**Background**
Broiler litter cakes under the birds and gives off ammonia, and farmers still break it up by hand. A young company has farms waiting for its first poultry house litter scarifying robots. The robot works alone among live birds. It loosens the litter, sprays an essential oil solution and maps ammonia, temperature and humidity.

**Goals**
- Loosen a lane at least 500 mm wide, to a set depth of up to 45 mm, without cutting into the concrete below. Caked litter resists the tool with up to 200 N.
- Treat 2,500 m² in one 15-hour run on one charge, at 24 V and a mean draw of 170 W.
- Recharge unattended within 6 hours, at a dock that will be made to suit.
- Carry 3 litres of solution and make it last the run.
- Travel at 0.25 m/s or more when not working.
- Move birds gently out of its way. A touch of at most 50 N at the front or sides must stop it before anything is crushed.
- Let farm staff change worn parts in the house with hand tools.

**Constraints**
- 60 robots a year.
- At most 900 mm wide, 1.8 m long and 1.4 m tall, to pass doors, feeder lines and heaters.
- 80 kg empty.
- Litter 50 to 100 mm deep on concrete; dust, ammonia, and hosing down between flocks.
- An 80 kg person may step on the low front edge. A push of 50 N anywhere must not tip the robot.
- Stop functions to performance level d of ISO 13849-1.
- The maker has an assembly hall and ordinary regional suppliers for machining, sheet metal, welding, casting, moulding and forming of plastics, printing, rubber, springs, coating and electronics.

**Design reasoning**

**What the litter and the birds ask for**

In 15 hours, 2,500 m² is 167 m² an hour. A 585 mm lane at 0.09 m/s gives 0.585 × 0.09 × 3,600 = 190 m² an hour, which leaves time for turns and overlap. The hard cases are a cake at the tool, a turn on the spot, a bird against the front and a boot on the front edge.

**A driven rotor at the stern**

Dragged tines would put the whole cutting force through the tyres and leave cake in slabs. A rotor chops it. At a radius of 0.1 m, 200 N is 20 N m. With a ratio of 20:1, a 250 W gearmotor would be rated at 14 N m and 150 rpm, and would give 20 N m only as its peak. So its reducer has 35:1, for 14 × 1.75 = 24.5 N m at 150 / 1.75 = 86 rpm. The rotor then chops more coarsely, in slices of 31 mm instead of 18. A 1:1 chain joins the two.

A rotor between the axles would be hard to reach, and the rear tyres would press its work flat again. So it hangs behind them under a hinged hood. Five carriers hold 20 blades, and one enters the litter every 18°. The blades sweep 585 mm, with gaps of 5 mm at each carrier and between the rows. The tyres' outer faces are 650 mm apart, so a strip of about 32 mm on the open side waits for the next lane, and one on the finished side is pressed flat again.

**Keeping steel off the slab**

A fixed depth would strike concrete wherever the litter thins. Discs of 105 mm radius idle on the rotor's ends, and the blade corners reach 100 mm, so 5 mm of litter stays unturned. Discs of 112 mm would leave 12 mm, and 50 mm of litter would be turned only 38 mm deep. The lift actuator's pin runs in 34 mm slots, so the tiller rides up when its discs meet the slab.

The lift takes the blades from 61 mm above the surface to about 52 mm below it. The actuator gives 750 N on at least 99 mm, or 74 N m. The tiller, about 16 kg at 0.25 m, needs 39 N m. The screw is self-locking.

**Four driven wheels that skid**

Steered 280 mm wheels, turned by 30°, would reach some 55 mm further out and as far in, into the space of the bumper and the chassis. Skid steering needs no such room. With a friction of 0.6, a turn on the spot needs about 0.6 × 932 N × 0.225 / 0.275 / 4 × 0.14 m = 16 N m a wheel. Each gearmotor is rated at 24 N m.

Reducer bearings should not carry the wheel. Each stainless axle runs in two 6005 bearings, 24 mm apart, in a turned aluminium housing. If one wheel takes 670 N and skids sideways, the outer bearing sees about 670 × 41 / 24 + 0.6 × 670 × 140 / 24 = 3.5 kN. Its static rating is about 6.5 kN.

**Touching without hurting**

Sensing a collision by motor current would need far more than 50 N. Instead, the front tube and both side rails form one frame on four rollers. Two springs pull it forward with 5 N each. Ramps in the rollers' windows turn a sideways push into the same backward move, so two sensors watch the whole frame.

At 0.29 m/s the robot needs 0.29 × 50 ms + 0.29² / (2 × 0.6 × 9.81) = 22 mm to stand. The sensors trip after 4 mm, so 30 mm of travel is enough. Turns are held to 9° a second, because the frame has less travel sideways.

Two slow whips of soft rubber cord move the birds aside, and lasers play on the litter. The whips' pods stand ahead of the frame, so each slides back 34 mm on its own spring and has its own sensor. That sensor doesn't see a push from the side, so a pressure-sensitive rubber ring, 18 mm thick, is stretched over each pod. At 9° a second a pod swings sideways at 0.157 × 0.57 = 0.09 m/s, and the robot needs 0.09 × 50 ms + 0.09² / (2 × 0.6 × 9.81) = 5 mm to stand. The ring is ordered to switch within 4 mm and to give 8 more. Both rings are wired in series to the safety controller's last free socket. A board trails on the litter behind the blades, and the rotor has torque only where that board is on the litter or within about 5 mm of it.

**Chassis, covers and weight**

A tube frame would need panels to keep spray and dust out. A tub folded from 3 mm aluminium 5052 is frame, floor and mudguards in one, stiffened by welded bulkheads. The 18 kg battery stands on its floor.

At 60 a year, injection moulds for large covers would not pay back and would delay the first robots. The covers are 3 mm ABS, vacuum formed, which asks for draft and rounded corners. Small housings are printed in PA12, brackets are laser cut and folded, and hubs and axles are turned. The blades are C45, hardened to 48 HRC. Motors, actuator, bearings, chain, sensors, pump and drivers are bought.

**Energy, liquid and leads**

The budget is tiller 86 W, wheels 30, computer 20, sensors 8, whips 8, brakes 8, controls 7 and lasers 3, together 170 W. The pack holds 25.6 V × 105 Ah = 2,688 Wh, and 15 hours take 2,550 Wh.

A metering pump gives 3.3 ml a minute, which is 3 litres in 15 hours. Two nozzles between the wheels wet 570 mm of the lane through 4 mm hoses. The drivers sit above the battery. Leads pass the bulkheads in grommets or over their tops, with a slack loop at the tiller's pivot, and enter the head through one split grommet.

**Building and servicing it**

The tub is welded first, then takes axle units, tiller, sprayer, wheels, bumper, mast, battery and power deck. The shell goes on from above, then tower, head and deck cover. Blades are bolted on, and are reached from behind with the hood open and the trailing board swung back. A wheel is slower: the shell is raised, and the bumper comes off after four screws and two springs.

**Check against the brief**

- Lane: met, 585 mm.
- Depth: met. The lift allows 52 mm, and in the thinnest litter the discs hold the blades 5 mm off the slab: 50 mm of litter is turned 45 mm deep.
- Slab: met on an even floor by the 5 mm between discs and blades, which must be tried on worn floors.
- Cake of 200 N: met on paper. It takes 20 of the 24.5 N m that the gearmotor can hold continuously, and the rest covers the losses in the chain.
- Area: met on paper, 2,840 m² before turns and overlap.
- 15 hours at 24 V and 170 W: to be tested. The pack has only 5% in reserve, and the budget assumes dry litter.
- Recharge: 105 Ah at 25 A is 4.2 hours plus the final taper; to be tested. Leaving the dock stays open: the pods reach some 165 mm ahead of the contacts and the robot backs only 60, so the dock must draw its contacts back.
- Liquid: not shown, with nothing to spare. The tank holds about 3.1 litres to the neck, the suction lance leaves about 0.1 at the bottom, and the run takes 3.0. A moulding 2% small all round would hold 0.2 less, so the tank must grow before release.
- Travel speed: met, 0.29 m/s.
- Touch: estimated at 16 N in front, 30 N at the pods and 40 N from the side; to be tested. For a push on a pod from the side, the rubber ring is ordered to switch at 30 N at most, and the robot stands after 4 + 5 = 9 of the ring's 12 mm of give; its force and give are to be tested.
- Moving the birds: to be tested.
- Mapping the air: a sensor for ammonia, temperature and humidity sits in the tower; to be tested.
- Size: met, 809 mm wide, 1.54 m long over the whips' circle and 1,255 mm tall.
- Mass: missed. Chassis and drives 26, wheels 10, battery 18, tiller 16, covers and bumper 15, electronics and sprayer 7 make about 92 kg. Taking the excess from the battery would leave about 5 hours. Can the buyer accept 92 kg?
- Step on the front edge: met on paper. At the bow's corners one roller can take about 1,230 N, which would stress an outrigger of 6 mm sheet to 217 N/mm² against a yield near 190. The outriggers are therefore 8 mm, those at the sides too, so that all four rollers are alike. The wider bends narrow the flat tongue from 66 to 56 mm, which makes 217 × (6/8)² × 66/56 = 144 N/mm². Nor does the robot tip: 785 N × 0.32 m = 251 N m at the bow's tip, against 932 N × 0.45 m − 112 N m = 307 N m.
- Push of 50 N: met. At the top it gives 63 N m, and tipping backwards, the weakest way, takes about 112 N m.
- Performance level d: two-channel sensors, controller and drivers are chosen for it; to be validated.
- Hosing and ammonia: gaskets and sealed units are provided; to be tested.
- Hand tools: met for blades, whips and wheels, though a wheel change is slow. Met too for the rear flap and the rubbing strips inside the skirt: they are held by screws and lock nuts, because rivets would need a drill.

The stern has no bumper. The robot therefore reverses only 60 mm, at 0.03 m/s and with 120 N at most, and may need a person to free it from a dead end. In a turn on the spot its rear corners also swing some 14 mm outside the rails' ends, where nothing senses a bird. Both points are unsolved: the stern needs a sensing edge, which isn't in the model yet.

I won't release the model that follows until the buyer has accepted the mass, and the tank, dock and stern are settled.

design.py (build123d, millimetres) builds the pieces and their assembly, and ends with product, the parts list, where each made piece names the folder of its shop programs. Its other words: bodies: what moves as one, the first standing still; joins: how the copies of a body hold; joints: a tree, each at 0 in the pose drawn; stops: copies that meet at the end of a range; loops: pins that close a linkage; couples: gears, screws, belts and cables; rolls: how it runs on the floor; springs: their two ends; cables: drawn only; order: each copy with the way it comes from, and how far; show: about six seconds of the product at work; along: threaded on before the wire is fixed; bends: pressed aside as the other moves; digs: goes into the ground; carries: the load of its use; yearly: how many are made in a year; spec: the ratings, loads, sizes and flows of such a product; drives: what moves each axis; tools: tool points with their payload. Part 1 of 6:

FILE: design.py
"""Poultry house litter scarifying robot. The bow points to -y, the robot's left is +x, the litter's surface is z = 0."""
import functools
import math

from build123d import *


SIDES = (1, -1)
X, Y, Z = Vector(1, 0, 0), Vector(0, 1, 0), Vector(0, 0, 1)
STANDING = (Align.CENTER, Align.CENTER, Align.MIN)
CLEARANCE = {3: 3.4, 4: 4.5, 5: 5.5, 6: 6.6, 8: 9, 10: 10.5}
CLINCH = {4: (5.4, 7.9, 2), 5: (6.4, 8.7, 2), 6: (8.7, 11, 4), 8: (10.5, 14.4, 5.5)}  # shank, body, height
STANDOFF_D = 7.1
RIVET_HOLE, TAPPING_PILOT, TAPPING_CLEAR = 4.2, 2.8, 3.9
PLUG_TIGHT = 0.6  # a rubber plug over its bore
FOAM_T, FOAM_SET = 3, 2  # a foam gasket, free and fitted

# ---- Base skin. A facet is (a point on it, its outward direction), and is mirrored about x = 0.
DECK_Z, RIM_Z, SEAM_Y, SEAM_GAP, WALL, TOOL_SKIRT = 385, 110, 230, 2, 3, 20
BOW = ((0, -641, RIM_Z), (0.32, -1, 0.19))
FLANK = ((380, -450, RIM_Z), (1, 0.04, 0.05))
HAUNCH = ((386, 0, RIM_Z), (1, 0, 0.05))
STERN = ((0, 668, RIM_Z), (0.08, 1, 0.05))
SLANT = ((278, 646, RIM_Z), (1, 1, 0.07))
QUARTER = ((0, 588, RIM_Z), (0, 1, 0.05))
ARCH_Y, ARCH_Z = 250, 65
CORNER_R, EDGE_R, HAUNCH_R, BLEND_R, STERN_R, STEP_R = 42, 26, 24, 40, 30, 12
HATCH = [(273, -495), (282, -296), (261, -296), (261, -252), (280, -252), (280, -214), (261, -214), (261, 160)]  # left half of the deck's opening
HATCH_R, DECK_PLUG_AT, DECK_PLUG_D = 7, (128, 190), 8
NOTCH_X, NOTCH_Z = 328, 180
FLAP_X, FLAP_LOW, FLAP_TOP, FLAP_T = 350, 35, 202, 2
INSET_Y, INSET_Z, INSET_W, INSET_H, INSET_T = 274, 213, 76, 198, 3
HINGE_X, HOOD_OPEN = 228, 163
BUFFER_Z, BUFFER_L, BUFFER_LEG, HINGE_PLATE_W, HINGE_PLATE_L = 200, 40, 14, 80, 160
COVER_FOOT, COVER_R = 360, 10
COVER = [((252, 0, DECK_Z), (1, 0, 0.06)), ((0, -296, DECK_Z), (0, -1, 0.06)), ((0, 153, DECK_Z), (0, 1, 0.06))]
HUMP_Z, WELL_Z = 432, 400
HUMP = [((230, 0, DECK_Z), (1, 0, 0.2)), ((0, 12, DECK_Z), (0, -1, 0.8)), ((0, 147, DECK_Z), (0, 1, 0.2))]
WELL = [((62, 0, WELL_Z), (1, 0, -0.3)), ((0, 84, WELL_Z), (0, -1, -0.3))]
HANDLE_Y, HANDLE_SPAN = 116, 76

# ---- The hood's coded switch lies at the seam's foot, 230 under the hinges. It is on within 5 and off beyond 15, which 3 degrees give
SWITCH_SIZE, SWITCH_PITCH, SWITCH_NOSE, SWITCH_GAP, SWITCH_PLATE_T = (26, 36, 13), 22, 19, 3, 2
# A second one watches the deck cover; it and its magnet stand on like angles, under the cover's left rim
COVER_SWITCH_X, COVER_SWITCH_Y, ANGLE_FOOT, ANGLE_RIVET_AT = 205, -138, 24, 15
# Two magnetic catches of 40 N, 150 under the hinges, hold the hood on its buffers with 12 N m; its hinges spring back with 1.8
CATCH_Z, CATCH_SIZE, STRIKE_LEG, STRIKE_T = 243, (22, 40, 11), 22, 1.5

# ---- The hood's torque hinges
TORQUE_HINGE_L = 60  # length along the pin
TORQUE_HINGE_W = 60  # width, open flat
TORQUE_HINGE_T = 7  # leaf thickness
TORQUE_HINGE_K = 16  # barrel diameter
TORQUE_HINGE_PIN = 8  # pin diameter
TORQUE_HINGE_HAND = 1  # 1 left: the fixed leaf at the left, seen from the front with the longer barrel at the bottom; -1 right
TORQUE_HINGE_SPLIT = 37.2  # length of the fixed leaf's barrel
TORQUE_HINGE_PX = 36  # screw pitch across the pin
TORQUE_HINGE_PY = 36  # screw pitch along the pin
TORQUE_HINGE_HOLE = 6.4  # screw hole
TORQUE_HINGE_SINK = 12.8  # countersink diameter

# ---- Tower skin
TOWER_TOP, TOWER_FOOT, TOWER_FRONT, TOWER_SEAM, TOWER_GAP, TOWER_BACK = 945, 365, -487, -328, 0.8, -302
TOWER_SIDE = ((281, TOWER_SEAM, 770), (1, -0.06, -0.01))
TOWER_SHOULDER = ((281, TOWER_SEAM, 770), (1, -0.06, 0.54))
TOWER_CHEEK = ((160, TOWER_FRONT, 545), (0.36, -1, 0.33))
CROWN = ((0, TOWER_SEAM, TOWER_TOP + 2), (0, -0.03, 1))
BROW = [((0, -460, TOWER_TOP), (0, -1, 0.02)), ((104, -460, TOWER_TOP), (1, -0.4, -0.4))]
NOSE = [((0, -518, 900), (0, -1, -0.04)), ((47, -518, 900), (1, -0.4, -0.11)), ((0, -518, 926), (0, -0.06, 1)), ((47, -518, 898), (1, -0.45, 0.8))]
RECESS_FLOOR = ((0, -424, 715), (0, -1, 0.33))
RECESS = [(RECESS_FLOOR[0], tuple(-c for c in RECESS_FLOOR[1])), ((50, -470, 730), (1, 0.25, 0.15)), ((0, -512, 772), (0, 0.75, 1))]
KEEL = [((0, TOWER_FRONT, 455), (0, -1, 0.06)), ((94, TOWER_FRONT, 420), (0.45, -1, 0))]
CREASE_R, SHOULDER_R, TOWER_R, NOSE_R, BACK_DRAFT = 60, 30, 20, 11, 0.1
NOSE_WINDOW_Z, NOSE_WINDOW_W, NOSE_WINDOW_H, NOSE_WINDOW_R = 880, 68, 22, 3.5
SNIFF_Z, SNIFF_HOLES = 826, [(0, 11, 5), (-11, -6, 5), (11, -6, 8)]  # across, up, diameter
CROWN_SCREW_X, CROWN_SCREW_Y, CROWN_PORT_Y, CROWN_PORT_D = 55, (-355, -395), -375, 40
LASER_PORT_D, ANCHOR_Y, ANCHOR_Z, ANCHOR_W, ANCHOR_PITCH, ANCHOR_REACH, ANCHOR_EYE = 12, -400, 374, 60, 40, 24, 7

# ---- Head, lidar and laser
HEAD_FOOT, HEAD_TOP, HEAD_BACK, HEAD_R, GLUE_GAP = 951, 1112, TOWER_SEAM - 12, 8, 0.1
SCALP = ((0, -395, HEAD_TOP), (0, -0.06, 1))  # sloped for its forming tool
JAW = [((0, -459, TOWER_TOP), (0, -1, -0.22)), ((139, -400, TOWER_TOP), (1, -0.05, 0.1))]
TEMPLE = [((129, -400, 1036), (1, -0.05, 0.38)), SCALP, ((0, -508, 1078), (0, -0.7, 1))]
VISOR = [((0, -495, 1040), (0, -1, -0.32)), ((0, -495, 1040), (0, -0.9, -1))]
UPPER_Z, UPPER_W, UPPER_H, LOWER_Z, LOWER_W, LOWER_H = 1058, 120, 20, 1004, 94, 18
UPPER_SCREWS, LOWER_SCREWS, CAMERA_DEEP, PANE_T = [(84, 0)], [(94, 6), (94, -20)], 21, 2
BRACKET_T, BRACKET_X, BRACKET_LIP, BRACKET_H, HEEL_SCREW_X = 3, 103, 8, 50, 60
HEAD_RIM_T, HEAD_RIM_W, RIM_SCREW_IN, RIM_SCREW_Z, RIM_SCREW_X = 6, 16, 9, (962, 1026, 1096), 36
HEAD_FLOOR_T, SILL_W, SILL_OUT = 2, 5, 2  # the head stands on a foam gasket on the sill of its floor
BEZEL_W, BEZEL_H, BEZEL_T = 120, 32, 4  # the raised rim of the lower slot
UPPER_PANE, LOWER_PANE, SLOT_DROP = (-15, 14), (-28, 14), 1  # the panes' edges from the middle of each slot, and how much lower a slot lies inside
HEAD_LEADS = {"stop": (-11, -6, 4), "lamp": (11, -6, 4), "lidar": (0, -12, 4), "stereo": (-5, -3, 4), "depth": (5, -3, 4), "left ear": (6, 10, 3), "right ear": (-6, 10, 3)}  # x, y, d in the crown's grommet
PANEL_HOLE = 22.3  # IEC 60947-5-1 panel hole
SEAL_T, SEAL_SET, FOOT_D = 1, 0.8, 112  # flat rubber, squeezed by a fifth, keeps wash water out of the head
PANE_BACK = WALL + SEAL_SET + PANE_T
EAR_D, EAR_STEM = 70, 12
LIDAR_Y, LIDAR_D, PEDESTAL_H, LIDAR_GLASS_D, LIDAR_GLASS_H, LIDAR_GLASS_T, CAP_D, CAP_H = -395, 104, 60, 100, 51, 4, 108, 32
PEDESTAL_SCREW_R, LIDAR_SCREW_R = 43, 28
LIDAR_PORT_D, LIDAR_PORT_H, LIDAR_PORT_TURN, LIDAR_INLET, LIDAR_LOOP = 10, 38, 65, (45, 1078), 70  # the lidar's lead loops from the pedestal's back into the head's
CAP_SPIGOT, CAP_RING_BORE, CAP_RING_CORD, GLASS_SEAT_D, GLASS_SEAT_L = 7, 89, 2.5, 94, 8
LASER_Z, LASER_REACH, LASER_TILT, LASER_NECK, LASER_LONG, LASER_W, LASER_D, LASER_R, LASER_RANGE = 682, 38, 19, 52, 130, 72, 60, 20, (-113.5, 3.4)
FORK_W, FORK_GAP, FORK_R, FORK_SCREW_Y = 24, 10, 12, 10
POINTERS, POINTER_D, POINTER_L, POINTER_LEDGE, POINTER_MOUTH, LASER_TIE_Z = [(33, -17), (-33, -17), (33, 17)], 16, 110, 14, 10, -80

# ---- Bow fittings and bumper
GUARD_X, GUARD_LOW, GUARD_TOP, GUARD_T = 146, 114, 329, 6
STRIP_X, STRIP_Z, STRIP_W, STRIP_H, STRIP_T, STUD_Y = (38, 99), 221, 52, 188, 1.5, 70
SLEEVE_HOLE, SLEEVE_FLANGE_T, LUG_T, LUG_L = 9, 1.5, 1, 22  # a stud's nut clamps lug, sleeve and strip metal to metal
POD_X, POD_Y, POD_TOP, SLEEVE_D, SLEEVE_H, CAN_D, CAN_H, CAN_IN, CAN_FLOOR, CAN_BORE, CAN_MOUTH = 206, -726, 258, 72, 62, 62, 84, 18, 5, 44, 22.2
PAD_X, PAD_Z, PAD_W, PAD_H, PAD_T, PAD_SUNK = 195, 252, 86, 82, 14, 6
WHIP_SCREW_R, WHIP_HUB_D, WHIP_HUB_H, WHIP_HUB_GAP, WHIP_SHAFT_D, WHIP_D, WHIP_REACH, WHIP_RISE, WHIP_TURN = 14, 36, 32, 4, 8, 6, 136, 36, 20
WHIP_SET_Z, WHIP_CORD_Z, WHIP_HOLE = -7, -22, 5.5  # the cord is drawn through stretched
POD_EDGE, EDGE_LEAD = (98, 60, 4), (4, 20, 50)  # a pressure-sensitive ring on the can: outside, height, and how far above the can's foot; where its lead ends in the can
BUMPER_D, BUMPER_T, BUMPER_Z, BUMPER_APEX, BUMPER_CORNER, BUMPER_END, BUMPER_APEX_R, BUMPER_CORNER_R = 30, 1.5, 91, -702, -535, -62, 250, 75
RAIL_START, RAIL_END = -50, 572
BUMPER_OUT, KEEPER_Z, KEEPER_W, KEEPER_T, KEEPER_PITCH, KEEPER_DROP = 2.5, 146, 18, 3, 22, 39
FLANK_KEEPER_Y, HAUNCH_KEEPER_Y = (-389, -116), (-10, 190)
BOW_TIE, FLANK_TIES = 122, (18, 295)

# ---- The pods stand ahead of the bumper, so each is a bumper too: it slides back into its arm on a square tube, against a spring. Lengths run back from the pod's axis
# 30 N push it back. After 9 of the 34 a window in the tube has come under its sensor, and the robot stands within 22 more.
SLIDE_Z, SLIDE_TOE, SLIDE_W, SLIDE_T, SLIDE_PLAY, SLIDE_START, SLIDE_END, POD_BACK = 238, 4, 25, 2, 0.3, 50, 210, 34
SLIDE_WINDOW, POD_NECK, POD_SPIGOT, POD_LEAD_D, POD_SENSOR_GAP = (14, 48, 3.5), (40, 38), 148, 12, 0.6
POD_SENSOR_AT, POD_STOP_AT, POD_SPRING_D, POD_SPRING_WIRE = SLIDE_END - 8, SLIDE_END - 16, 19, 1.4
ARM_SOCKET_W, ARM_SOCKET_T, ARM_SOCKET_FLOOR, ARM_SOCKET_TOP, ARM_SOCKET_LOW, SLIDE_HOLE = 36, 6, SLIDE_END + POD_BACK + 1, 27, -20, 40
SENSOR_NUT, POD_SENSOR_BRIDGE = (17, 4), 4.7  # a pod's sensor is clamped to a bridge between two nuts, the lower one captive

# ---- The bumper's frame runs on four rollers in windows of the outriggers, and two light springs keep it forward
# 16 N push it back; the windows' ramps turn a push of 40 N from the side into the same move. Its sensors are off after 4 of the 30,
# and from its top speed of 0.29 m/s the robot stands within 22 (50 ms, then a skid at a friction of 0.6).
# Turns are held to 9 degrees a second. The rails' ends then swing at 0.12 m/s and trip after 3.2 of their 12 sideways, and the robot stands within 7.2 more;
LINK_T, LINK_W, LINK_IN, LINK_HOLES, TUBE_GRIP = 10, 24, 50, (30, 110), BUMPER_T + 0.1  # a rivet's bulb lies against the tube's curved wall
BOW_GUIDE_X, SIDE_GUIDE_Y, GUIDE_BACK, BOW_SWAY, SIDE_SWAY = 148, 257, 30, 7, 12
ROLLER_D, ROLLER_BORE, ROLLER_FLANGE_D, ROLLER_FLANGE_T, GUIDE_SPACER_L, GUIDE_WASHER_D, GUIDE_WASHER_T = 12, 8.2, 40, 2, 10.5, 35, 1.5
OUTRIGGER_T, OUTRIGGER_R, BOW_OUTRIGGER_W, SIDE_OUTRIGGER_W, OUTRIGGER_H, OUTRIGGER_TIP = 8, 12, 98, 84, 58, 26  # a bow outrigger's outer flange lies against the tub's wall
TONGUE_END, RIVET_NUT_HOLE, RIVET_NUT_HEAD = 14, 7.1, 1
GUIDE_IN, GUIDE_PLATE_SPAN, SIDE_TONGUE_W = 19, 112, 72  # a rail's roller hangs inboard on a plate, so that its outrigger ends 10 short of the rail's face
TAIL_T, TAIL_H, TAIL_SIDE, TAIL_RIVETS, FLAG_AT = 2, 24, 30, (-18, 24), 38  # FLAG_AT and SENSOR_AT: ahead of the end wall
SENSOR_D, SENSOR_L, SENSOR_GAP, SENSOR_AT, SENSOR_BRACKET_T, SENSOR_RIVET_PITCH = 12, 50, 2, 62, 2, 26
SPRING_D, SPRING_WIRE, SPRING_L, SPRING_SIDE, HOOK_HOLE = 8, 0.8, 75, 16, 3

# ---- Chassis
SHEET, BEND_R = 3, 4
TUB_X, FLOOR_Z, FENDER_Z, FENDER_X, TUB_FRONT, FENDER_END, TUB_END, END_WALL_TOP = 200, 65, 300, 328, -460, 165, 300, 268
TUB_STEP_Y, TUB_STEP_Z, FLOOR_NOTCH_W = 250, 136, 80
END_WALL_Y, CROSS_WALL_Y, CROSS_FLANGE = (-450, 195), (-305, 15), 40
PORT_X, PORT_Z, PORT_D = 140, 235, 40
POST_D, POST_TAP = 16, 15
SHELL_POSTS, COVER_POSTS = [(316, -370), (306, 144)], [(225, -275), (225, -15)]
MAST_X, MAST_FLANGE, MAST_FOOT, MAST_SHOULDER, MAST_TONGUE, MAST_NOSE, MAST_BEVEL = 80, 36, 95, 895, 70, -412, 26
MAST_BOLTS, BACK_SCREWS = [(50, 115), (50, 272)], [(55, 430), (55, 850)]
COMPUTER_Z, COMPUTER_HOLES, SAFETY_Z, SAFETY_HOLES, SAFETY_SIZE, SPLITTER_Z, SPLITTER_SIZE = 600, (90, 170), 425, (90, 120), (120, 100, 36), 700, (100, 24, 18)
RISER_Y, HANGER_Z, HANGER_SIZE, CHARGE_Z = -330, (380, 560), (64, 24, 16), 190
BATTERY_Y, BATTERY_SIZE, BATTERY_HOLES = -130, (330, 215, 200), (260, 235)
DECK_PLATE_X, DECK_PLATE_Y, DECK_PLATE_L, DECK_PLATE_HOLES = 232, -150, 210, (440, 150)
SHELF_Z, SHELF_T, SHELF_Y, SHELF_L, SHELF_LIP, SHELF_SCREW_PITCH, SHELF_PLAY = 193, 2, 125, 124, 26, 90, 0.25
TANK_X, TANK_SIZE, TANK_R, TANK_WALL, NECK_AT, NECK_D, NECK_H, NECK_BORE, LANCE_AT, LANCE_HOLE = 27, (196, 122, 150), 16, 3, (-6, -12), 56, 30, 40, (62, -12), 20
STRAP_Y, STRAP_W, STRAP_FOOT, TANK_STOP_H, TANK_PAD, TANK_PLAY = 33, 24, 24, 44, (80, 24, 6), 4  # foam pads take up the moulding's 2 %
NOZZLE_Y, NOZZLE_Z, NOZZLE_STEM, DUCT_W, DUCT_OUT, DUCT_LOW, DUCT_TOP, DUCT_T, DUCT_FLANGE, DUCT_RIVET_Z = -155, 88, 12, 124, 80, 55, 165, 1.5, 22, (150, 90)
NOZZLE_OUT, NOZZLE_TIP, NOZZLE_TILT = 44, 30, 20  # each mouth lies below the floor and leans inward, so that the two fans of 120 degrees meet under the belly and wet a lane of 570
LIFTING_EYE, TOW_EYE_Z, RESCUE_AT = (245, -52), 92, (-236, 92)  # the lifting eyes lie abreast of the centre of mass, under the deck cover
HOSE_D, HOSE_BORE, HOSE_BEND, HOSE_GRIP, PUMP_PORT, FORK_PORT, LANCE_PORT, LANCE_L = 4, 2.5, 12, 8, (14, 30, 64), (17, 5.5, 13.5), (16, 4.5), 142
BOARD_SIZE, BOARD_HOLES, BOARD_T, BOARD_LIFT = (120, 90), (110, 80), 1.6, 8
BOX_SIZE, BOX_R, BOX_WALL, BOX_SCREWS, BOSS_D, BOX_SEAL_W = (126, 100, 44), 10, 3, (136, 110), 10, 6  # the sealed box of the board, inside
GLAND_D, GLAND_Z, GLAND_L, GLAND_PITCH, SOCKET_Y, SOCKET_RISE = 12, 28, 22, 22, 35, 8
SOCKET_ROWS = {1: ("pump", "actuator", "level", "precharge", "supply"), -1: ("right whip", "safety", "computer", "lights", "left whip")}  # rear, front
SOCKETS = {name: ((k - 2) * GLAND_PITCH, edge) for edge, row in SOCKET_ROWS.items() for k, name in enumerate(row)}
UNIT_EAR = 3

# ---- Wheel drives; z runs outward from the chassis wall
AXLE_Y, WHEEL_R, TYRE_W, TYRE_Z, RIM_D, RIM_T, LUGS = (-380, 70), 140, 100, 75, 127, 2, 14
HOUSING_D, HOUSING_L, HOUSING_FLANGE_D, HOUSING_FLANGE_T, MOTOR_PCD, PILOT_D, PILOT_L, CAVITY_D = 56, 76, 84, 8, 70, 50, 3, 41
BEARING_BORE, BEARING_D, BEARING_W, BEARING_Z = 25, 47, 12, (28, 52)  # bearing 6005
BORE_CLIP_D, BORE_CLIP_T, SHAFT_CLIP_D, SHAFT_CLIP_T = 49.5, 1.75, 23.9, 1.2  # DIN 472 47 and DIN 471 25
SEAL_BORE, SEAL_W = 30, 7
AXLE_START, AXLE_LEAD_D, AXLE_LEAD_Z, SOCKET_D, SOCKET_L, DRIVE_KEY_W, DRIVE_SLOT_L = 4, 24.6, 23, 14, 27, 5, 19
HUB_Z, HUB_L, HUB_BORE, HUB_D, HUB_FLANGE_D, HUB_FLANGE_T, WHEEL_PCD, HUB_PLATE_D, HUB_PLATE_T = 78, 26, 20, 40, 90, 12, 70, 39, 3
KEY_W, KEY_SEAT, KEY_TOP, HUB_KEY_L = 6, 6.5, 12.8, 20  # DIN 6885 key on a shaft of 20

# ---- Tiller
PIVOT_Y, PIVOT_Z, ARM_L, ARM_DROOP, LIFT_RANGE = 220, 200, 250, 19.5, (-18, 10.5)
ROTOR_Y, ROTOR_Z = PIVOT_Y + ARM_L * math.cos(math.radians(ARM_DROOP)), PIVOT_Z - ARM_L * math.sin(math.radians(ARM_DROOP))
PLATE_T, CHEEK_X, BEAM_BACK, BEAM_W, BEAM_T, BEAM_EYE_R, LEVER_H, LEVER_FLOAT = 6, 308, 75, 30, 3, 28, 115, 34
PIVOT_D, PIVOT_L, PIVOT_SHIM, PIVOT_PLAY, BUSH_D, BUSH_FLANGE = 12, 10, 1, 0.3, 14, 1
RAM_X, RAM_Y, RAM_Z, RAM_FORK, RAM_PIN, RAM_HOLE, LUG_DEEP, LUG_TAIL = -98, 38, 322, 22.6, 6, 6.4, 17, 90
SHROUD_R, SHROUD_T = 120, 2
SHAFT_X, SHAFT_D, SHAFT_T, PLUG_IN, PLUG_OUT, JOURNAL_D, JOURNAL_L, JOURNAL_SLOT = 270, 40, 3, 21, 4, 20, 84, 26
CARRIERS, CARRIER_PITCH, CARRIER_T, CARRIER_R, STAGGER = 5, 118, 5, 74, 18
BLADES, BLADE_R, BLADE_W, BLADE_T, BLADE_LEG, BLADE_SHANK, BLADE_BEND, BLADE_BOLT_R = 4, 99, 30, 4, 54, 71, 8, (42, 63)
BEVEL_START, BEVEL_LAND, BEVEL_ANGLE = 16, 0.8, 25
DISC_X, DISC_R, DISC_T = 294, 105, 3  # the discs idle on the rotor's journals, so that they roll on the slab
DISC_HUB_D, DISC_HUB_L, DISC_FLANGE_D, DISC_FLANGE_T, DISC_PCD, DISC_SHOULDER_D, DISC_SHOULDER_T, STUB_SHOULDER_D = 52, 20, 76, 7, 64, 36, 3, 25
DISC_BEARING_D, DISC_BEARING_W, DISC_CLIP_D = 42, 12, 44.5  # sealed bearing 6004 and DIN 472 42
# A board trails on the litter behind the blades; pushed forward, it bears on the cheeks. Sizes are aft of and above the rotor's axis.
CHEEK_AFT, TRAIL_PIN, TRAIL_TOP, TRAIL_EAR_LOW, TRAIL_LOW, TRAIL_LIP, TRAIL_LIP_ANGLE = 125, (108, 30), -12, -48, -100, 20, 60
TRAIL_SPACER, TRAIL_PLAY, TRAIL_STACK, TRAIL_OPEN = 4, 0.5, 14, 97.4
UNIT_BOLTS, UNIT_FLANGE, UNIT_H = 71, 11, 22  # oval flange unit KFL004
CHAIN_PITCH, CHAIN_ROLLER, CHAIN_LINKS, TEETH, TOOTH_T, SPROCKET_L, SPROCKET_HUB = 9.525, 6.35, 52, 15, 5.3, 18, 34  # chain 06B-1
CHAIN_SPAN, CHAIN_ANGLE, CHAIN_X, CHAIN_TAKE_UP = (CHAIN_LINKS - TEETH) / 2 * CHAIN_PITCH, 118, CHEEK_X + 34, (-1, 5)  # 5 takes up 2 % of wear
PITCH_R = CHAIN_PITCH / 2 / math.sin(math.pi / TEETH)
CASE_R, CASE_H, CASE_T, CASE_TAIL, CASE_NOSE, CASE_LIP, CASE_EAR, CASE_SCREWS = 45, 47, 2, 6, 4, 4, 52, (45, 160)

# ---- The journals' circlips, DIN 471 20
JOURNAL_CLIP_T = 1.2  # ring thickness
JOURNAL_CLIP_LUG = 4  # height of the lugs, across the ring
JOURNAL_CLIP_B = 2.6  # ring's width opposite the gap
JOURNAL_CLIP_HOLE = 2  # plier holes
JOURNAL_CLIP_WIDE = 4  # width of a lug, along the ring
JOURNAL_CLIP_GROOVE = 19  # groove diameter
JOURNAL_CLIP_GAP = 3.6  # gap between the lugs, fitted


# ---- Places. A fastener's place has its z pointing out of the work.

def at(origin, z_dir=Z, x_dir=None):
    return Plane(origin, x_dir=x_dir, z_dir=z_dir).location


def behind(place, depth):
    """The place on the far side of a stack, facing the other way."""
    return place * Pos(0, 0, -depth) * Rot(180, 0, 0)


def ring(radius, count, first=0):
    return [Rot(0, 0, first + 360 * k / count) * Pos(radius, 0, 0) for k in range(count)]


def corners(width, length):
    return [Pos(i * width / 2, j * length / 2, 0) for j in SIDES for i in SIDES]


def facet_plane(facet, inset=0, side=1):
    """The plane of a facet, moved inward by inset, on the left (1) or right (-1) side."""
    (x, y, z), (i, j, k) = facet
    out = Vector(side * i, j, k).normalized()
    return Plane(Vector(side * x, y, z) - out * inset, z_dir=out)


def on_facet(facet, side=1, x=None, y=None, z=None):
    """A place on a facet, from two of its coordinates; its own x is level."""
    point, out = facet
    given = [x, y, z]
    free = given.index(None)
    given[free] = point[free] - sum(out[k] * (given[k] - point[k]) for k in range(3) if k != free) / out[free]
    normal = Vector(side * out[0], out[1], out[2])
    return at((side * given[0], given[1], given[2]), normal, Z.cross(normal))


def on_mast(x, z, depth=0):
    return at((x, CROSS_WALL_Y[0] - depth, z), Y, X)


def bumper_point(facet, y):
    return on_facet(facet, y=y, z=BUMPER_Z).position + X * BUMPER_OUT


def on_ridge(z):
    """A place on the rounded ridge of the bow."""
    out = Vector(0, *BOW[1][1:]).normalized()
    return at(on_facet(BOW, x=0, z=z).position - out * CORNER_R * (1 / facet_plane(BOW).z_dir.dot(out) - 1), out, X)


def on_head_back(facet, inset, **where):
    """The two places on the head's back, left and right, inset from the edge that a facet gives."""
    moved = (tuple(facet_plane(facet, inset).origin), facet[1])
    point = on_facet(moved, y=HEAD_BACK, **where).position
    return [at((s * point.X, HEAD_BACK + HEAD_RIM_T + FOAM_SET + WALL, point.Z), Y, X) for s in SIDES]


wheel_places = [at((s * TUB_X, y, WHEEL_R), s * X, Y) for y in AXLE_Y for s in SIDES]
motor_holes, wheel_holes = ring(MOTOR_PCD / 2, 4, 45), ring(WHEEL_PCD / 2, 4, 45)
tiller_motor_holes = ring(MOTOR_PCD / 2, 4)  # beside and between the chain's runs, where a key reaches them
motor_screws = [w * h * Pos(0, 0, HOUSING_FLANGE_T) for w in wheel_places for h in motor_holes]
wheel_bolts = [w * h * Pos(0, 0, HUB_Z + HUB_FLANGE_T + RIM_T) for w in wheel_places for h in wheel_holes]
posts = [Pos(s * x, y, FENDER_Z) for x, y in SHELL_POSTS + COVER_POSTS for s in SIDES]
deck_screws = [Pos(0, 0, DECK_Z - FENDER_Z) * p for p in posts]
ports = [Pos(s * PORT_X, y, PORT_Z) * Rot(90, 0, 0) for y in CROSS_WALL_Y + END_WALL_Y for s in SIDES]
mast_bolts = [on_mast(s * x, z, -SHEET) for x, z in MAST_BOLTS for s in SIDES]
back_screws = [on_mast(s * x, z, -WALL) for x, z in BACK_SCREWS for s in SIDES]
computer_place = behind(on_mast(0, COMPUTER_Z), 8)
computer_screws = [computer_place * c * Pos(0, 0, UNIT_EAR) for c in corners(*COMPUTER_HOLES)]
safety_place = behind(on_mast(0, SAFETY_Z), 8)
safety_screws = [safety_place * c * Pos(0, 0, UNIT_EAR) for c in corners(*SAFETY_HOLES)]
safety_ports = [Pos(x, y, SAFETY_SIZE[2]) for y in (30, -30, 0) for x in (-42, -14, 14, 42)]
splitter_place, splitter_ports = at((MAST_X, RISER_Y + 3, SPLITTER_Z), X, Z), [Pos(15 * (k - 2.5), 0, SPLITTER_SIZE[2]) for k in range(6)]
hanger_places = [at((s * MAST_X, RISER_Y, z), Z, s * X) for s in SIDES for z in HANGER_Z]
anchor_places = [on_facet(TOWER_SIDE, s, y=ANCHOR_Y, z=ANCHOR_Z) for s in SIDES]
anchor_holes = [Pos(k * ANCHOR_PITCH / 2, 0, 0) for k in SIDES]
anchor_rivets = [p * h for p in anchor_places for h in anchor_holes]
anchor_pins = [Pos(foot.X, foot.Y, FENDER_Z - SHEET) for p in anchor_places for foot in [(p * Pos(0, FENDER_Z - ANCHOR_Z, -ANCHOR_REACH)).position]]
charge_place = at((0, END_WALL_Y[0], CHARGE_Z), -Y, X)
battery_place = Pos(0, BATTERY_Y, FLOOR_Z + SHEET)
battery_screws = [battery_place * c * Pos(0, 0, UNIT_EAR) for c in corners(*BATTERY_HOLES)]
deck_plate_place = Pos(0, DECK_PLATE_Y, FENDER_Z)
deck_plate_screws = [deck_plate_place * c * Pos(0, 0, SHEET) for c in corners(*DECK_PLATE_HOLES)]
on_deck_plate = lambda x, y, turn=0: deck_plate_place * Pos(x, y, SHEET) * Rot(0, 0, turn)
driver_places, box_place = [on_deck_plate(-128, y) for y in (-69, 0, 69)], on_deck_plate(34, -45)
contactor_place, fuse_place, isolator_place, branch_place = on_deck_plate(180, -50, 90), on_deck_plate(20, 70), on_deck_plate(150, 55), on_deck_plate(137, -45, 90)
DRIVER_SPAN, BOX_SPAN, CONTACTOR_SPAN, FUSE_SPAN, ISOLATOR_SPAN, PUMP_SPAN, SPLITTER_SPAN = 124, 158, 64, 84, 70, 66, 114
unit_screws = [place * Pos(s * span / 2, 0, UNIT_EAR) for s in SIDES for place, span in
               (*((d, DRIVER_SPAN) for d in driver_places), (contactor_place, CONTACTOR_SPAN), (fuse_place, FUSE_SPAN), (branch_place, FUSE_SPAN), (isolator_place, ISOLATOR_SPAN), (box_place, BOX_SPAN))]
rescue_place = Pos(*RESCUE_AT, FENDER_Z) * Rot(0, 0, 90)
rescue_screws = [rescue_place * Pos(s * FUSE_SPAN / 2, 0, UNIT_EAR) for s in SIDES]
eye_places = [*(at((s * LIFTING_EYE[0], LIFTING_EYE[1], FENDER_Z), Z, Y) for s in SIDES), at((0, END_WALL_Y[0], TOW_EYE_Z), -Y, X)]
charge_screws = [charge_place * Pos(s * FUSE_SPAN / 2, 0, UNIT_EAR) for s in SIDES]
splitter_screws = [splitter_place * Pos(s * SPLITTER_SPAN / 2, 0, UNIT_EAR) for s in SIDES]
board_place, lid_place = box_place * Pos(0, 0, BOARD_LIFT), box_place * Pos(0, 0, BOX_SIZE[2] + FOAM_SET)
lid_screws = [lid_place * c * Pos(0, 0, SHEET) for c in corners(*BOX_SCREWS)]
gland_places = [box_place * at((x, edge * (BOX_SIZE[1] / 2 + BOX_WALL), GLAND_Z), edge * Y, Z) for x, edge in SOCKETS.values()]
board_screws = [board_place * c * Pos(0, 0, BOARD_T) for c in corners(*BOARD_HOLES)]
shelf_place = Pos(0, SHELF_Y, SHELF_Z)
shelf_screws = [at((s * TUB_X, SHELF_Y + k * SHELF_SCREW_PITCH / 2, SHELF_Z + SHELF_LIP - 10), s * X) for s in SIDES for k in SIDES]
tank_place, pump_place = shelf_place * Pos(TANK_X, 0, 0), shelf_place * Pos(-136, -10, 0) * Rot(0, 0, 90)
tank_room = Vector(TANK_SIZE[0] / 2 + TANK_PLAY, TANK_SIZE[1] / 2 + TANK_PLAY, TANK_SIZE[2] + TANK_PLAY)
tank_pads = [tank_place * p for p in (*(at((0, s * tank_room.Y, TANK_STOP_H - 14), -s * Y, X) for s in SIDES),
                                      *(at((s * tank_room.X, STRAP_Y, TANK_SIZE[2] / 2), -s * X, Z) for s in SIDES), at((0, STRAP_Y, tank_room.Z), -Z, X))]
strap_holes = [Pos(s * (tank_room.X + STRAP_FOOT - 9), 0, 0) for s in SIDES]
strap_screws = [tank_place * Pos(0, STRAP_Y, SHELF_T) * h for h in strap_holes]
pump_screws = [pump_place * Pos(s * PUMP_SPAN / 2, 0, UNIT_EAR) for s in SIDES]
nozzle_places = [at((s * TUB_X, NOZZLE_Y, NOZZLE_Z), s * X, s * Y) for s in SIDES]
duct_holes = [Pos(s * (DUCT_W / 2 + DUCT_FLANGE - 9), z - NOZZLE_Z, DUCT_T) for z in DUCT_RIVET_Z for s in SIDES]
nozzle_tip = Pos(0, 0, NOZZLE_OUT) * Rot(90 + NOZZLE_TILT, 0, 0)
duct_rivets = [n * h for n in nozzle_places for h in duct_holes]
filler_place, lance_place = tank_place * Pos(*NECK_AT, TANK_SIZE[2] + NECK_H), tank_place * Pos(*LANCE_AT, TANK_SIZE[2])
pump_inlet, pump_outlet = ((pump_place * Pos(s * PUMP_PORT[0], -PUMP_PORT[1], PUMP_PORT[2])).position for s in (-1, 1))
lance_mouth = lance_place.position + Vector(LANCE_PORT[0], 0, LANCE_PORT[1])
fork_mouths = [pump_outlet + Vector(-FORK_PORT[0], -s * FORK_PORT[1], FORK_PORT[2]) for s in SIDES]
suction_way = [lance_mouth - X * HOSE_GRIP, (168, lance_mouth.Y, lance_mouth.Z), (168, lance_mouth.Y, 280), (168, 36, 280), (-160, 36, 280), (-160, pump_inlet.Y, 280),
               (pump_inlet.X, pump_inlet.Y, 280), pump_inlet - Z * HOSE_GRIP]
nozzle_ways = [[mouth + X * HOSE_GRIP, (x, mouth.Y, mouth.Z), *across, (s * 150, 48, PORT_Z - 4), (s * 150, -10, PORT_Z - 4), (s * 172, -14, 180), (s * 172, NOZZLE_Y, 180), (s * 172, NOZZLE_Y, NOZZLE_Z),
                (s * (TUB_X - 14 + HOSE_GRIP), NOZZLE_Y, NOZZLE_Z)]
               for s, mouth, x, across in zip(SIDES, fork_mouths, (-172, -182), ([(-172, 48, 266), (115, 48, 266)], [(-182, 85, 245)]))]

rotor_place = at((0, ROTOR_Y, ROTOR_Z), X, Y)
chain_line = Rot(0, 0, CHAIN_ANGLE)
on_chain_line = lambda along, across, x: rotor_place * chain_line * Pos(along, across, x)
pivot_places = [at((s * TUB_X, PIVOT_Y, PIVOT_Z), s * X, Y) for s in SIDES]
beam_place = at((0, PIVOT_Y + BEAM_BACK, PIVOT_Z), X, Y)
ram_foot, ram_eye = Vector(RAM_X, RAM_Y, RAM_Z), Vector(RAM_X, PIVOT_Y + BEAM_BACK, PIVOT_Z + LEVER_H)
ram_way = (ram_eye - ram_foot).normalized()
ram_place = at(ram_foot, ram_way, ram_way.cross(X))
ram_pins = [at(p + X * (RAM_FORK / 2 + PLATE_T + 0.4), X) for p in (ram_foot, ram_eye)]
carrier_places = [rotor_place * Pos(0, 0, (k - (CARRIERS - 1) / 2) * CARRIER_PITCH) * Rot(0, 0, 2 * k * STAGGER) for k in range(CARRIERS)]
blade_seats = [c * Rot(0, 0, 360 * k / BLADES) * Rot(180 * (k % 2), 0, 0) * Pos(0, 0, CARRIER_T / 2) for c in carrier_places for k in range(BLADES)]
blade_bolts = [b * Pos(r, 0, BLADE_T) for b in blade_seats for r in BLADE_BOLT_R]
rotor_ends = [rotor_place * chain_line * Rot(90 - 90 * s, 0, 0) for s in SIDES]
unit_places = [e * Pos(0, 0, CHEEK_X + PLATE_T) for e in rotor_ends]
unit_bolts = [behind(u * Pos(s * UNIT_BOLTS / 2, 0, 0), PLATE_T) for u in unit_places for s in SIDES]
tiller_motor_place = on_chain_line(CHAIN_SPAN, 0, CHEEK_X)
tiller_motor_screws = [tiller_motor_place * h * Pos(0, 0, PLATE_T) for h in tiller_motor_holes]
rotor_key_turn = Rot(0, 0, 90)  # a roller lies where the slack run leaves the rotor's sprocket
motor_key_turn = Rot(0, 0, 90 - 180 / TEETH)
sprocket_places = [on_chain_line(0, 0, CHAIN_X) * rotor_key_turn, on_chain_line(CHAIN_SPAN, 0, CHAIN_X) * motor_key_turn * Rot(180, 0, 0)]
stub_places = [e * rotor_key_turn * Pos(0, 0, SHAFT_X + PLUG_OUT) for e in rotor_ends]
DISC_HUB_X, DISC_CLIP_Z = DISC_X + DISC_T - DISC_HUB_L, DISC_SHOULDER_T + DISC_BEARING_W
disc_hub_places, disc_holes = [e * Pos(0, 0, DISC_HUB_X) for e in rotor_ends], ring(DISC_PCD / 2, 4, 45)
disc_screws = [p * h * Pos(0, 0, DISC_HUB_L) for p in disc_hub_places for h in disc_holes]
trail_pins = [rotor_place * Pos(*TRAIL_PIN) * at((0, 0, s * (CHEEK_X + TRAIL_STACK)), s * Z) for s in SIDES]
ROTOR_KEY_L, ROTOR_KEY_Z = 14, CHAIN_X + 6 - SHAFT_X - PLUG_OUT
case_holes, filler_hole = [Pos(u, s * CASE_EAR, 0) for u in CASE_SCREWS for s in SIDES], Pos(0, CASE_EAR, 0)
case_place = on_chain_line(0, 0, CHEEK_X + PLATE_T + SEAL_SET)
case_screws = [case_place * h * Pos(0, 0, CASE_LIP) for h in (*case_holes, filler_hole)]

BOW_RAKE = math.atan2(BOW[1][2], math.hypot(*BOW[1][:2]))
BOW_LEAN = math.atan2(BOW[1][0] * BOW[1][2], Vector(BOW[1]).length)
strip_places = [on_facet(BOW, s, x=x, z=STRIP_Z) * Rot(0, 0, -s * math.degrees(BOW_LEAN)) * Pos(0, 0, STRIP_T) for s in SIDES for x in STRIP_X]
studs = [p * Pos(0, k * STUD_Y, 0) for p in strip_places for k in SIDES]
lug_places = [behind(p, STRIP_T + WALL + SLEEVE_FLANGE_T) * Rot(0, 0, 90) for p in studs[::2]]
stud_nuts = [behind(p, STRIP_T + WALL + SLEEVE_FLANGE_T + LUG_T * (k % 2 == 0)) for k, p in enumerate(studs)]
guard_screws = [p * Pos(0, 0, GUARD_T) for p in (*(on_facet(BOW, s, x=GUARD_X - 10, z=z) for z in (GUARD_TOP - 12, GUARD_LOW + 12) for s in SIDES), on_ridge(GUARD_TOP - 24))]
guard_nuts = [behind(p, GUARD_T + WALL + sag) for p, sag in zip(guard_screws, (0, 0, 0, 0, 0.2))]
pad_places = [on_facet(BOW, s, x=PAD_X, z=PAD_Z) for s in SIDES]
pad_holes = [on_facet(BOW, s, x=PAD_X - 3 + i * (PAD_W / 2 - 10), z=PAD_Z - 2 + j * (PAD_H / 2 - 10)) for s in SIDES for i in SIDES for j in SIDES]
pad_screws, pad_nuts = [p * Pos(0, 0, PAD_T - PAD_SUNK) for p in pad_holes], [behind(p, WALL + ARM_SOCKET_T) for p in pad_holes]
slide_places = [Pos(s * POD_X, POD_Y, SLIDE_Z) * Rot(0, 0, s * SLIDE_TOE) for s in SIDES]
slide_ways = [p.y_axis.direction for p in slide_places]
slide_holes = [on_facet(BOW, s, x=facet_plane(BOW, WALL / 2).intersect(slide_places[0].y_axis).X, z=SLIDE_Z) for s in SIDES]
pod_sensor_hole, pod_stop_hole = Pos(0, POD_SENSOR_AT, ARM_SOCKET_TOP), at((0, POD_STOP_AT, ARM_SOCKET_LOW), -Z)
pod_sensor_places = [p * Pos(0, POD_SENSOR_AT, SLIDE_W / 2 + POD_SENSOR_GAP) for p in slide_places]
pod_spring_places, POD_SPRING_L = [p * at((0, POD_SPIGOT, 0), Y) for p in slide_places], ARM_SOCKET_FLOOR - POD_SPIGOT
can_places = [p * Pos(0, 0, POD_TOP - SLEEVE_H + CAN_IN - CAN_H - SLIDE_Z) for p in slide_places]
can_holes = [at((s * SLEEVE_D / 2, 0, CAN_H - CAN_IN / 2), s * X) for s in SIDES]
can_screws = [c * h for c in can_places for h in can_holes]
whip_motor_holes = ring(WHIP_SCREW_R, 4, 45)
whip_motor_screws = [behind(c * h, 0) for c in can_places for h in whip_motor_holes]
whip_places = [c * Pos(0, 0, -WHIP_HUB_GAP) * Rot(0, 0, s * (WHIP_TURN - SLIDE_TOE)) for c, s in zip(can_places, SIDES)]
keeper_places = [on_facet(facet, s, y=y, z=KEEPER_Z) for facet, row in ((FLANK, FLANK_KEEPER_Y), (HAUNCH, HAUNCH_KEEPER_Y)) for s in SIDES for y in row]
keeper_holes = [Pos(0, k * KEEPER_PITCH / 2, 0) for k in SIDES]
keeper_screws = [p * h for p in keeper_places for h in keeper_holes]
bumper_corner, bumper_end, rail_start = bumper_point(FLANK, BUMPER_CORNER), bumper_point(FLANK, BUMPER_END), bumper_point(HAUNCH, RAIL_START)
bumper_apex = Vector(0, BUMPER_APEX, BUMPER_Z)
bumper_path = [bumper_end, bumper_corner, bumper_apex, *(Vector(-p.X, p.Y, p.Z) for p in (bumper_corner, bumper_end))]
bow_way = (bumper_corner - bumper_apex).normalized()
rail_places = [at((s * rail_start.X, RAIL_START, BUMPER_Z), Y, X) for s in SIDES]
flank_way = (bumper_end - bumper_corner).normalized()
both_sides = lambda point, way: [at((s * point.X, point.Y, point.Z), (s * way.X, way.Y, way.Z)) for s in SIDES]
plug_places = [*both_sides(bumper_end, flank_way), *(p for r in rail_places for p in (behind(r, 0), r * Pos(0, 0, RAIL_END - RAIL_START)))]
tie_places = [*both_sides(bumper_apex + bow_way * BOW_TIE, bow_way), *(p for back in FLANK_TIES for p in both_sides(bumper_end - flank_way * back, flank_way))]
BUMPER_LOW = BUMPER_Z - BUMPER_D / 2
under_tube = lambda point, side, drop=0: at((side * point.X, point.Y, BUMPER_LOW - drop), -Z)
link_places = [Pos(s * rail_start.X, RAIL_START, BUMPER_LOW - LINK_T / 2) * Rot(0, 90 - 90 * s, 0) for s in SIDES]
link_rivets = [under_tube(end + way * reach, s, LINK_T) for end, way in ((bumper_end, -flank_way), (rail_start, Y)) for s in SIDES for reach in LINK_HOLES]
bow_guide, side_guide = bumper_apex + bow_way * BOW_GUIDE_X / bow_way.X, Vector(rail_start.X - GUIDE_IN, SIDE_GUIDE_Y - GUIDE_BACK / 2)
guide_nuts = [under_tube(bow_guide, s) for s in SIDES]
guide_places = [under_tube(point, s, drop) for point, drop in ((bow_guide, RIVET_NUT_HEAD), (side_guide, SHEET)) for s in SIDES]
guide_plates = [at((s * rail_start.X, side_guide.Y, BUMPER_LOW), -Z, s * X) for s in SIDES]
guide_plate_holes = [Pos(0, k * GUIDE_PLATE_SPAN / 2, SHEET) for k in SIDES]
guide_rivets = [p * h for p in guide_plates for h in guide_plate_holes]
bow_outriggers = [at((s * BOW_GUIDE_X, END_WALL_Y[0], BUMPER_LOW - RIVET_NUT_HEAD - ROLLER_FLANGE_T - OUTRIGGER_T), Z, -Y) for s in SIDES]
side_outriggers = [at((s * TUB_X, SIDE_GUIDE_Y, BUMPER_LOW - SHEET - ROLLER_FLANGE_T - OUTRIGGER_T), Z, s * X) for s in SIDES]
rib_place = Pos(0, SIDE_GUIDE_Y - (SIDE_OUTRIGGER_W - OUTRIGGER_T) / 2, 0)
BOW_REACH, SIDE_REACH = END_WALL_Y[0] - bow_guide.Y, side_guide.X - TUB_X
AXIS_H, HOOK_AT = ROLLER_FLANGE_T + RIVET_NUT_HEAD + BUMPER_D / 2, FLAG_AT + SPRING_L
bracket_places = [p * Pos(0, 0, OUTRIGGER_T) for p in bow_outriggers]
bracket_holes = [Pos((SENSOR_AT + HOOK_AT) / 2, k * SENSOR_RIVET_PITCH / 2, SENSOR_BRACKET_T) for k in SIDES]
bracket_rivets = [p * h for p in bracket_places for h in bracket_holes]
tail_places = [p * Pos(0, 0, AXIS_H) * Rot(90 - 90 * s, 0, 0) for p, s in zip(bracket_places, SIDES)]
tail_foot = at((BOW_REACH, 0, 0), (-bow_way.X, -bow_way.Y, 0), (-bow_way.Y, bow_way.X, 0)) * Pos(0, 0, BUMPER_D / 2 + TAIL_T / 2)
tail_holes = [tail_foot * Pos(along, 0, TAIL_T / 2) for along in TAIL_RIVETS]
tail_rivets = [p * h for p in tail_places for h in tail_holes]
spring_places = [p * at((FLAG_AT, SPRING_SIDE, 0), X) for p in tail_places]
sensor_places = [p * at((FLAG_AT + SENSOR_GAP, 0, AXIS_H), X, Z) for p in bracket_places]
sensor_nuts = [p * at((SENSOR_AT + k * SENSOR_BRACKET_T / 2, 0, AXIS_H), k * X, Z) for p in bracket_places for k in SIDES]
buffer_places = [on_facet(HAUNCH, s, y=SEAM_Y, z=BUFFER_Z) * Rot(0, 0, 90 - 90 * s) for s in SIDES]
catch_places = [on_facet(HAUNCH, s, y=SEAM_Y, z=CATCH_Z) * Rot(0, 0, 90 - 90 * s) * Pos(0, 0, -WALL) for s in SIDES]

hinge_places = [Pos(s * HINGE_X, SEAM_Y, DECK_Z) * Rot(0, 0, 90) for s in SIDES]
deck_hinge_holes, hood_hinge_holes = ([p * Pos(leaf * TORQUE_HINGE_PX / 2, k * TORQUE_HINGE_PY / 2, 0) for p in hinge_places for k in SIDES] for leaf in (-1, 1))
hinge_holes = deck_hinge_holes + hood_hinge_holes
flap_screws = [p * Pos(0, 0, FLAP_T) for s in SIDES for p in
               (*(on_facet(STERN, s, x=36 + 73 * k, z=NOTCH_Z + 11) for k in range(4)), *(on_facet(QUARTER, s, x=FLAP_X - 6, z=NOTCH_Z + 11 - 32 * k) for k in range(3)))]

inset_places = [on_facet(HAUNCH, s, y=INSET_Y, z=INSET_Z) for s in SIDES]
inset_holes = [Pos(0, y, INSET_T) for y in (INSET_H / 2 - 14, *(KEEPER_Z - INSET_Z + k * KEEPER_PITCH / 2 for k in SIDES))]
inset_rivets = [p * h for p in inset_places for h in inset_holes]
# The last keeper's screws also hold the switch's plate, and the last two rivets of the insets the magnet's.
SWITCH_REACH = (INSET_Y - HAUNCH_KEEPER_Y[-1] - SWITCH_GAP) / 2 - SWITCH_NOSE
switch_plates = [behind(keeper_places[-1], WALL) * Rot(0, 0, 180), behind(inset_places[1] * Pos(0, KEEPER_Z - INSET_Z, 0), WALL)]
switch_holes = [Pos(SWITCH_REACH, k * SWITCH_PITCH / 2, 0) for k in SIDES]
ANGLE_SUNK = SWITCH_REACH + SWITCH_NOSE - (DECK_Z - WALL - FENDER_Z - SHEET - SWITCH_GAP) / 2  # an angle's origin lies so far behind its foot
angle_places = [at((COVER_SWITCH_X, COVER_SWITCH_Y, z - s * ANGLE_SUNK), X, s * Z) for s, z in zip(SIDES, (FENDER_Z + SHEET, DECK_Z - WALL))]
angle_holes = [at((ANGLE_SUNK + SWITCH_PLATE_T, k * SWITCH_PITCH / 2, -ANGLE_RIVET_AT), X) for k in SIDES]
angle_rivets = [angle_places[0] * h for h in angle_holes]
switch_studs = [p * h for p in switch_plates + angle_places for h in switch_holes]
knob_places = [on_facet(HAUNCH, s, y=INSET_Y + INSET_W / 2 + 12, z=185) for s in SIDES]
deck_plug = Pos(*DECK_PLUG_AT, DECK_Z)
handle_screws = [behind(Pos(s * HANDLE_SPAN / 2, HANDLE_Y, WELL_Z), WALL) for s in SIDES]

crown_port = on_facet(CROWN, x=0, y=CROWN_PORT_Y)
crown_holes = [on_facet(CROWN, s, x=CROWN_SCREW_X, y=y) for y in CROWN_SCREW_Y for s in SIDES]
nose_window_place, sniff_place = (on_facet(NOSE[0], x=0, z=z) for z in (NOSE_WINDOW_Z, SNIFF_Z))
upper_place, lower_place = on_facet(VISOR[0], x=0, z=UPPER_Z), on_facet(JAW[0], x=0, z=LOWER_Z)
pane_holes = lambda screws: [Pos(s * x, y, 0) for x, y in screws for s in SIDES]
pane_screws = [place * h for place, screws in ((upper_place, UPPER_SCREWS), (lower_place, LOWER_SCREWS)) for h in pane_holes(screws)]
rim_screws = [p for facet, where in (*((JAW[1], {"z": z}) for z in RIM_SCREW_Z[:2]), (TEMPLE[0], {"z": RIM_SCREW_Z[2]}), (SCALP, {"x": RIM_SCREW_X})) for p in on_head_back(facet, RIM_SCREW_IN, **where)]
heel_screws = [at((s * HEEL_SCREW_X, rim_screws[0].position.Y, HEAD_FOOT + BRACKET_H - 12), Y, X) for s in SIDES]
lip_screws = pane_screws[-2:]
ear_places = [on_facet(TEMPLE[0], s, y=-400, z=1073) for s in SIDES]
lamp_place, stop_place = on_facet(JAW[1], 1, y=-415, z=967), on_facet(JAW[1], -1, y=-410, z=995)
lidar_place = Pos(0, LIDAR_Y, HEAD_TOP)
pedestal_holes, lidar_holes = ring(PEDESTAL_SCREW_R, 3, 90), ring(LIDAR_SCREW_R, 3, 30)
scalp_place = on_facet(SCALP, x=0, y=LIDAR_Y)
lidar_ports = [lidar_place * Rot(0, 0, LIDAR_PORT_TURN) * at((LIDAR_D / 2 - 1, 0, LIDAR_PORT_H), X), at((LIDAR_INLET[0], rim_screws[0].position.Y, LIDAR_INLET[1]), Y, X)]
pedestal_screws = [behind(scalp_place * h, WALL) for h in pedestal_holes]
lidar_screws = [behind(lidar_place * h * Pos(0, 0, PEDESTAL_H), 5) for h in lidar_holes]
fork_place = on_facet(RECESS_FLOOR, x=0, z=LASER_Z)
fork_screws = [behind(fork_place * Pos(0, s * FORK_SCREW_Y, 0), WALL) for s in SIDES]
laser_port, laser_inlet = fork_place * Pos(26, -6, 0), Pos(17, 6, 0)
laser_pivot = (fork_place * Pos(0, 0, LASER_REACH)).position
laser_place = Pos(laser_pivot) * Rot(-LASER_TILT, 0, 0)
laser_clamp = at(laser_pivot + X * FORK_W / 2, X)


# ---- Features that many pieces share

def rod(d, start, end, mode=Mode.ADD):
    """A cylinder along z."""
    with Locations((0, 0, (start + end) / 2)):
        Cylinder(d / 2, abs(end - start), mode=mode)


def drill(places, d, depth, home=Location()):
    """Holes at the places, as deep to either side; home is where the piece stands."""
    with Locations(*(home.inverse() * p for p in places)):
        Cylinder(d / 2, 2 * depth, mode=Mode.SUBTRACT)


def keep_within(low, high):
    with Locations(low):
        Box(*(b - a for a, b in zip(low, high)), align=Align.MIN, mode=Mode.INTERSECT)


def turned(*points):
    """Half the section of a round piece, from (diameter, z) points."""
    with BuildSketch(Plane.XZ) as half:
        Polygon(*((d / 2, z) for d, z in points), align=None)
    return half.sketch


def folded(plane, points, thickness, radius):
    """The section of a folded sheet, from the corners of its middle line."""
    with BuildSketch(plane) as section:
        with BuildLine():
            FilletPolyline(*points, radius=radius + thickness / 2)
        trace(line_width=thickness)
    return section.sketch


def link_outline(length, first_r, second_r):
    """Two circles along x and the tangents between them."""
    sine = (first_r - second_r) / length
    cosine = math.sqrt(1 - sine * sine)
    with BuildSketch() as outline:
        Circle(first_r)
        with Locations((length, 0)):
            Circle(second_r)
        Polygon((first_r * sine, -first_r * cosine), (length + second_r * sine, -second_r * cosine), (length + second_r * sine, second_r * cosine), (first_r * sine, first_r * cosine), align=None)
    return outline.sketch


def faceted(low, high, facets, inset=0):
    """A block from low to high, pared back to each facet and its mirror image."""
    with BuildPart() as block:
        with Locations(low):
            Box(*(b - a for a, b in zip(low, high)), align=Align.MIN)
        for facet in facets:
            for side in SIDES if facet[0][0] or facet[1][0] else (1,):
                split(bisect_by=facet_plane(facet, inset, side), keep=Keep.BOTTOM)
    return block.part


def softened(low, high, facets, inset, radius, chosen):
    """A faceted block with the chosen corners rounded."""
    with BuildPart() as block:
        add(faceted(low, high, facets, inset))
        fillet([edge for edge in block.edges() if chosen(edge.center())], radius)
    return block.part


def creases(body, hollow=False):
    """The sharp edges of a body: its outside corners, or its inside ones."""
    sides, found = {}, []
    for face in body.faces():
        for edge in face.edges():
            sides.setdefault(edge, []).append(face)
    for edge, faces in sides.items():
        middle = edge @ 0.5
        one, two = faces[0].normal_at(middle), faces[-1].normal_at(middle)
        if one.get_angle(two) > 2 and body.is_inside(middle + (one - two).normalized() * 0.4) == hollow:
            found.append(edge)
    return found
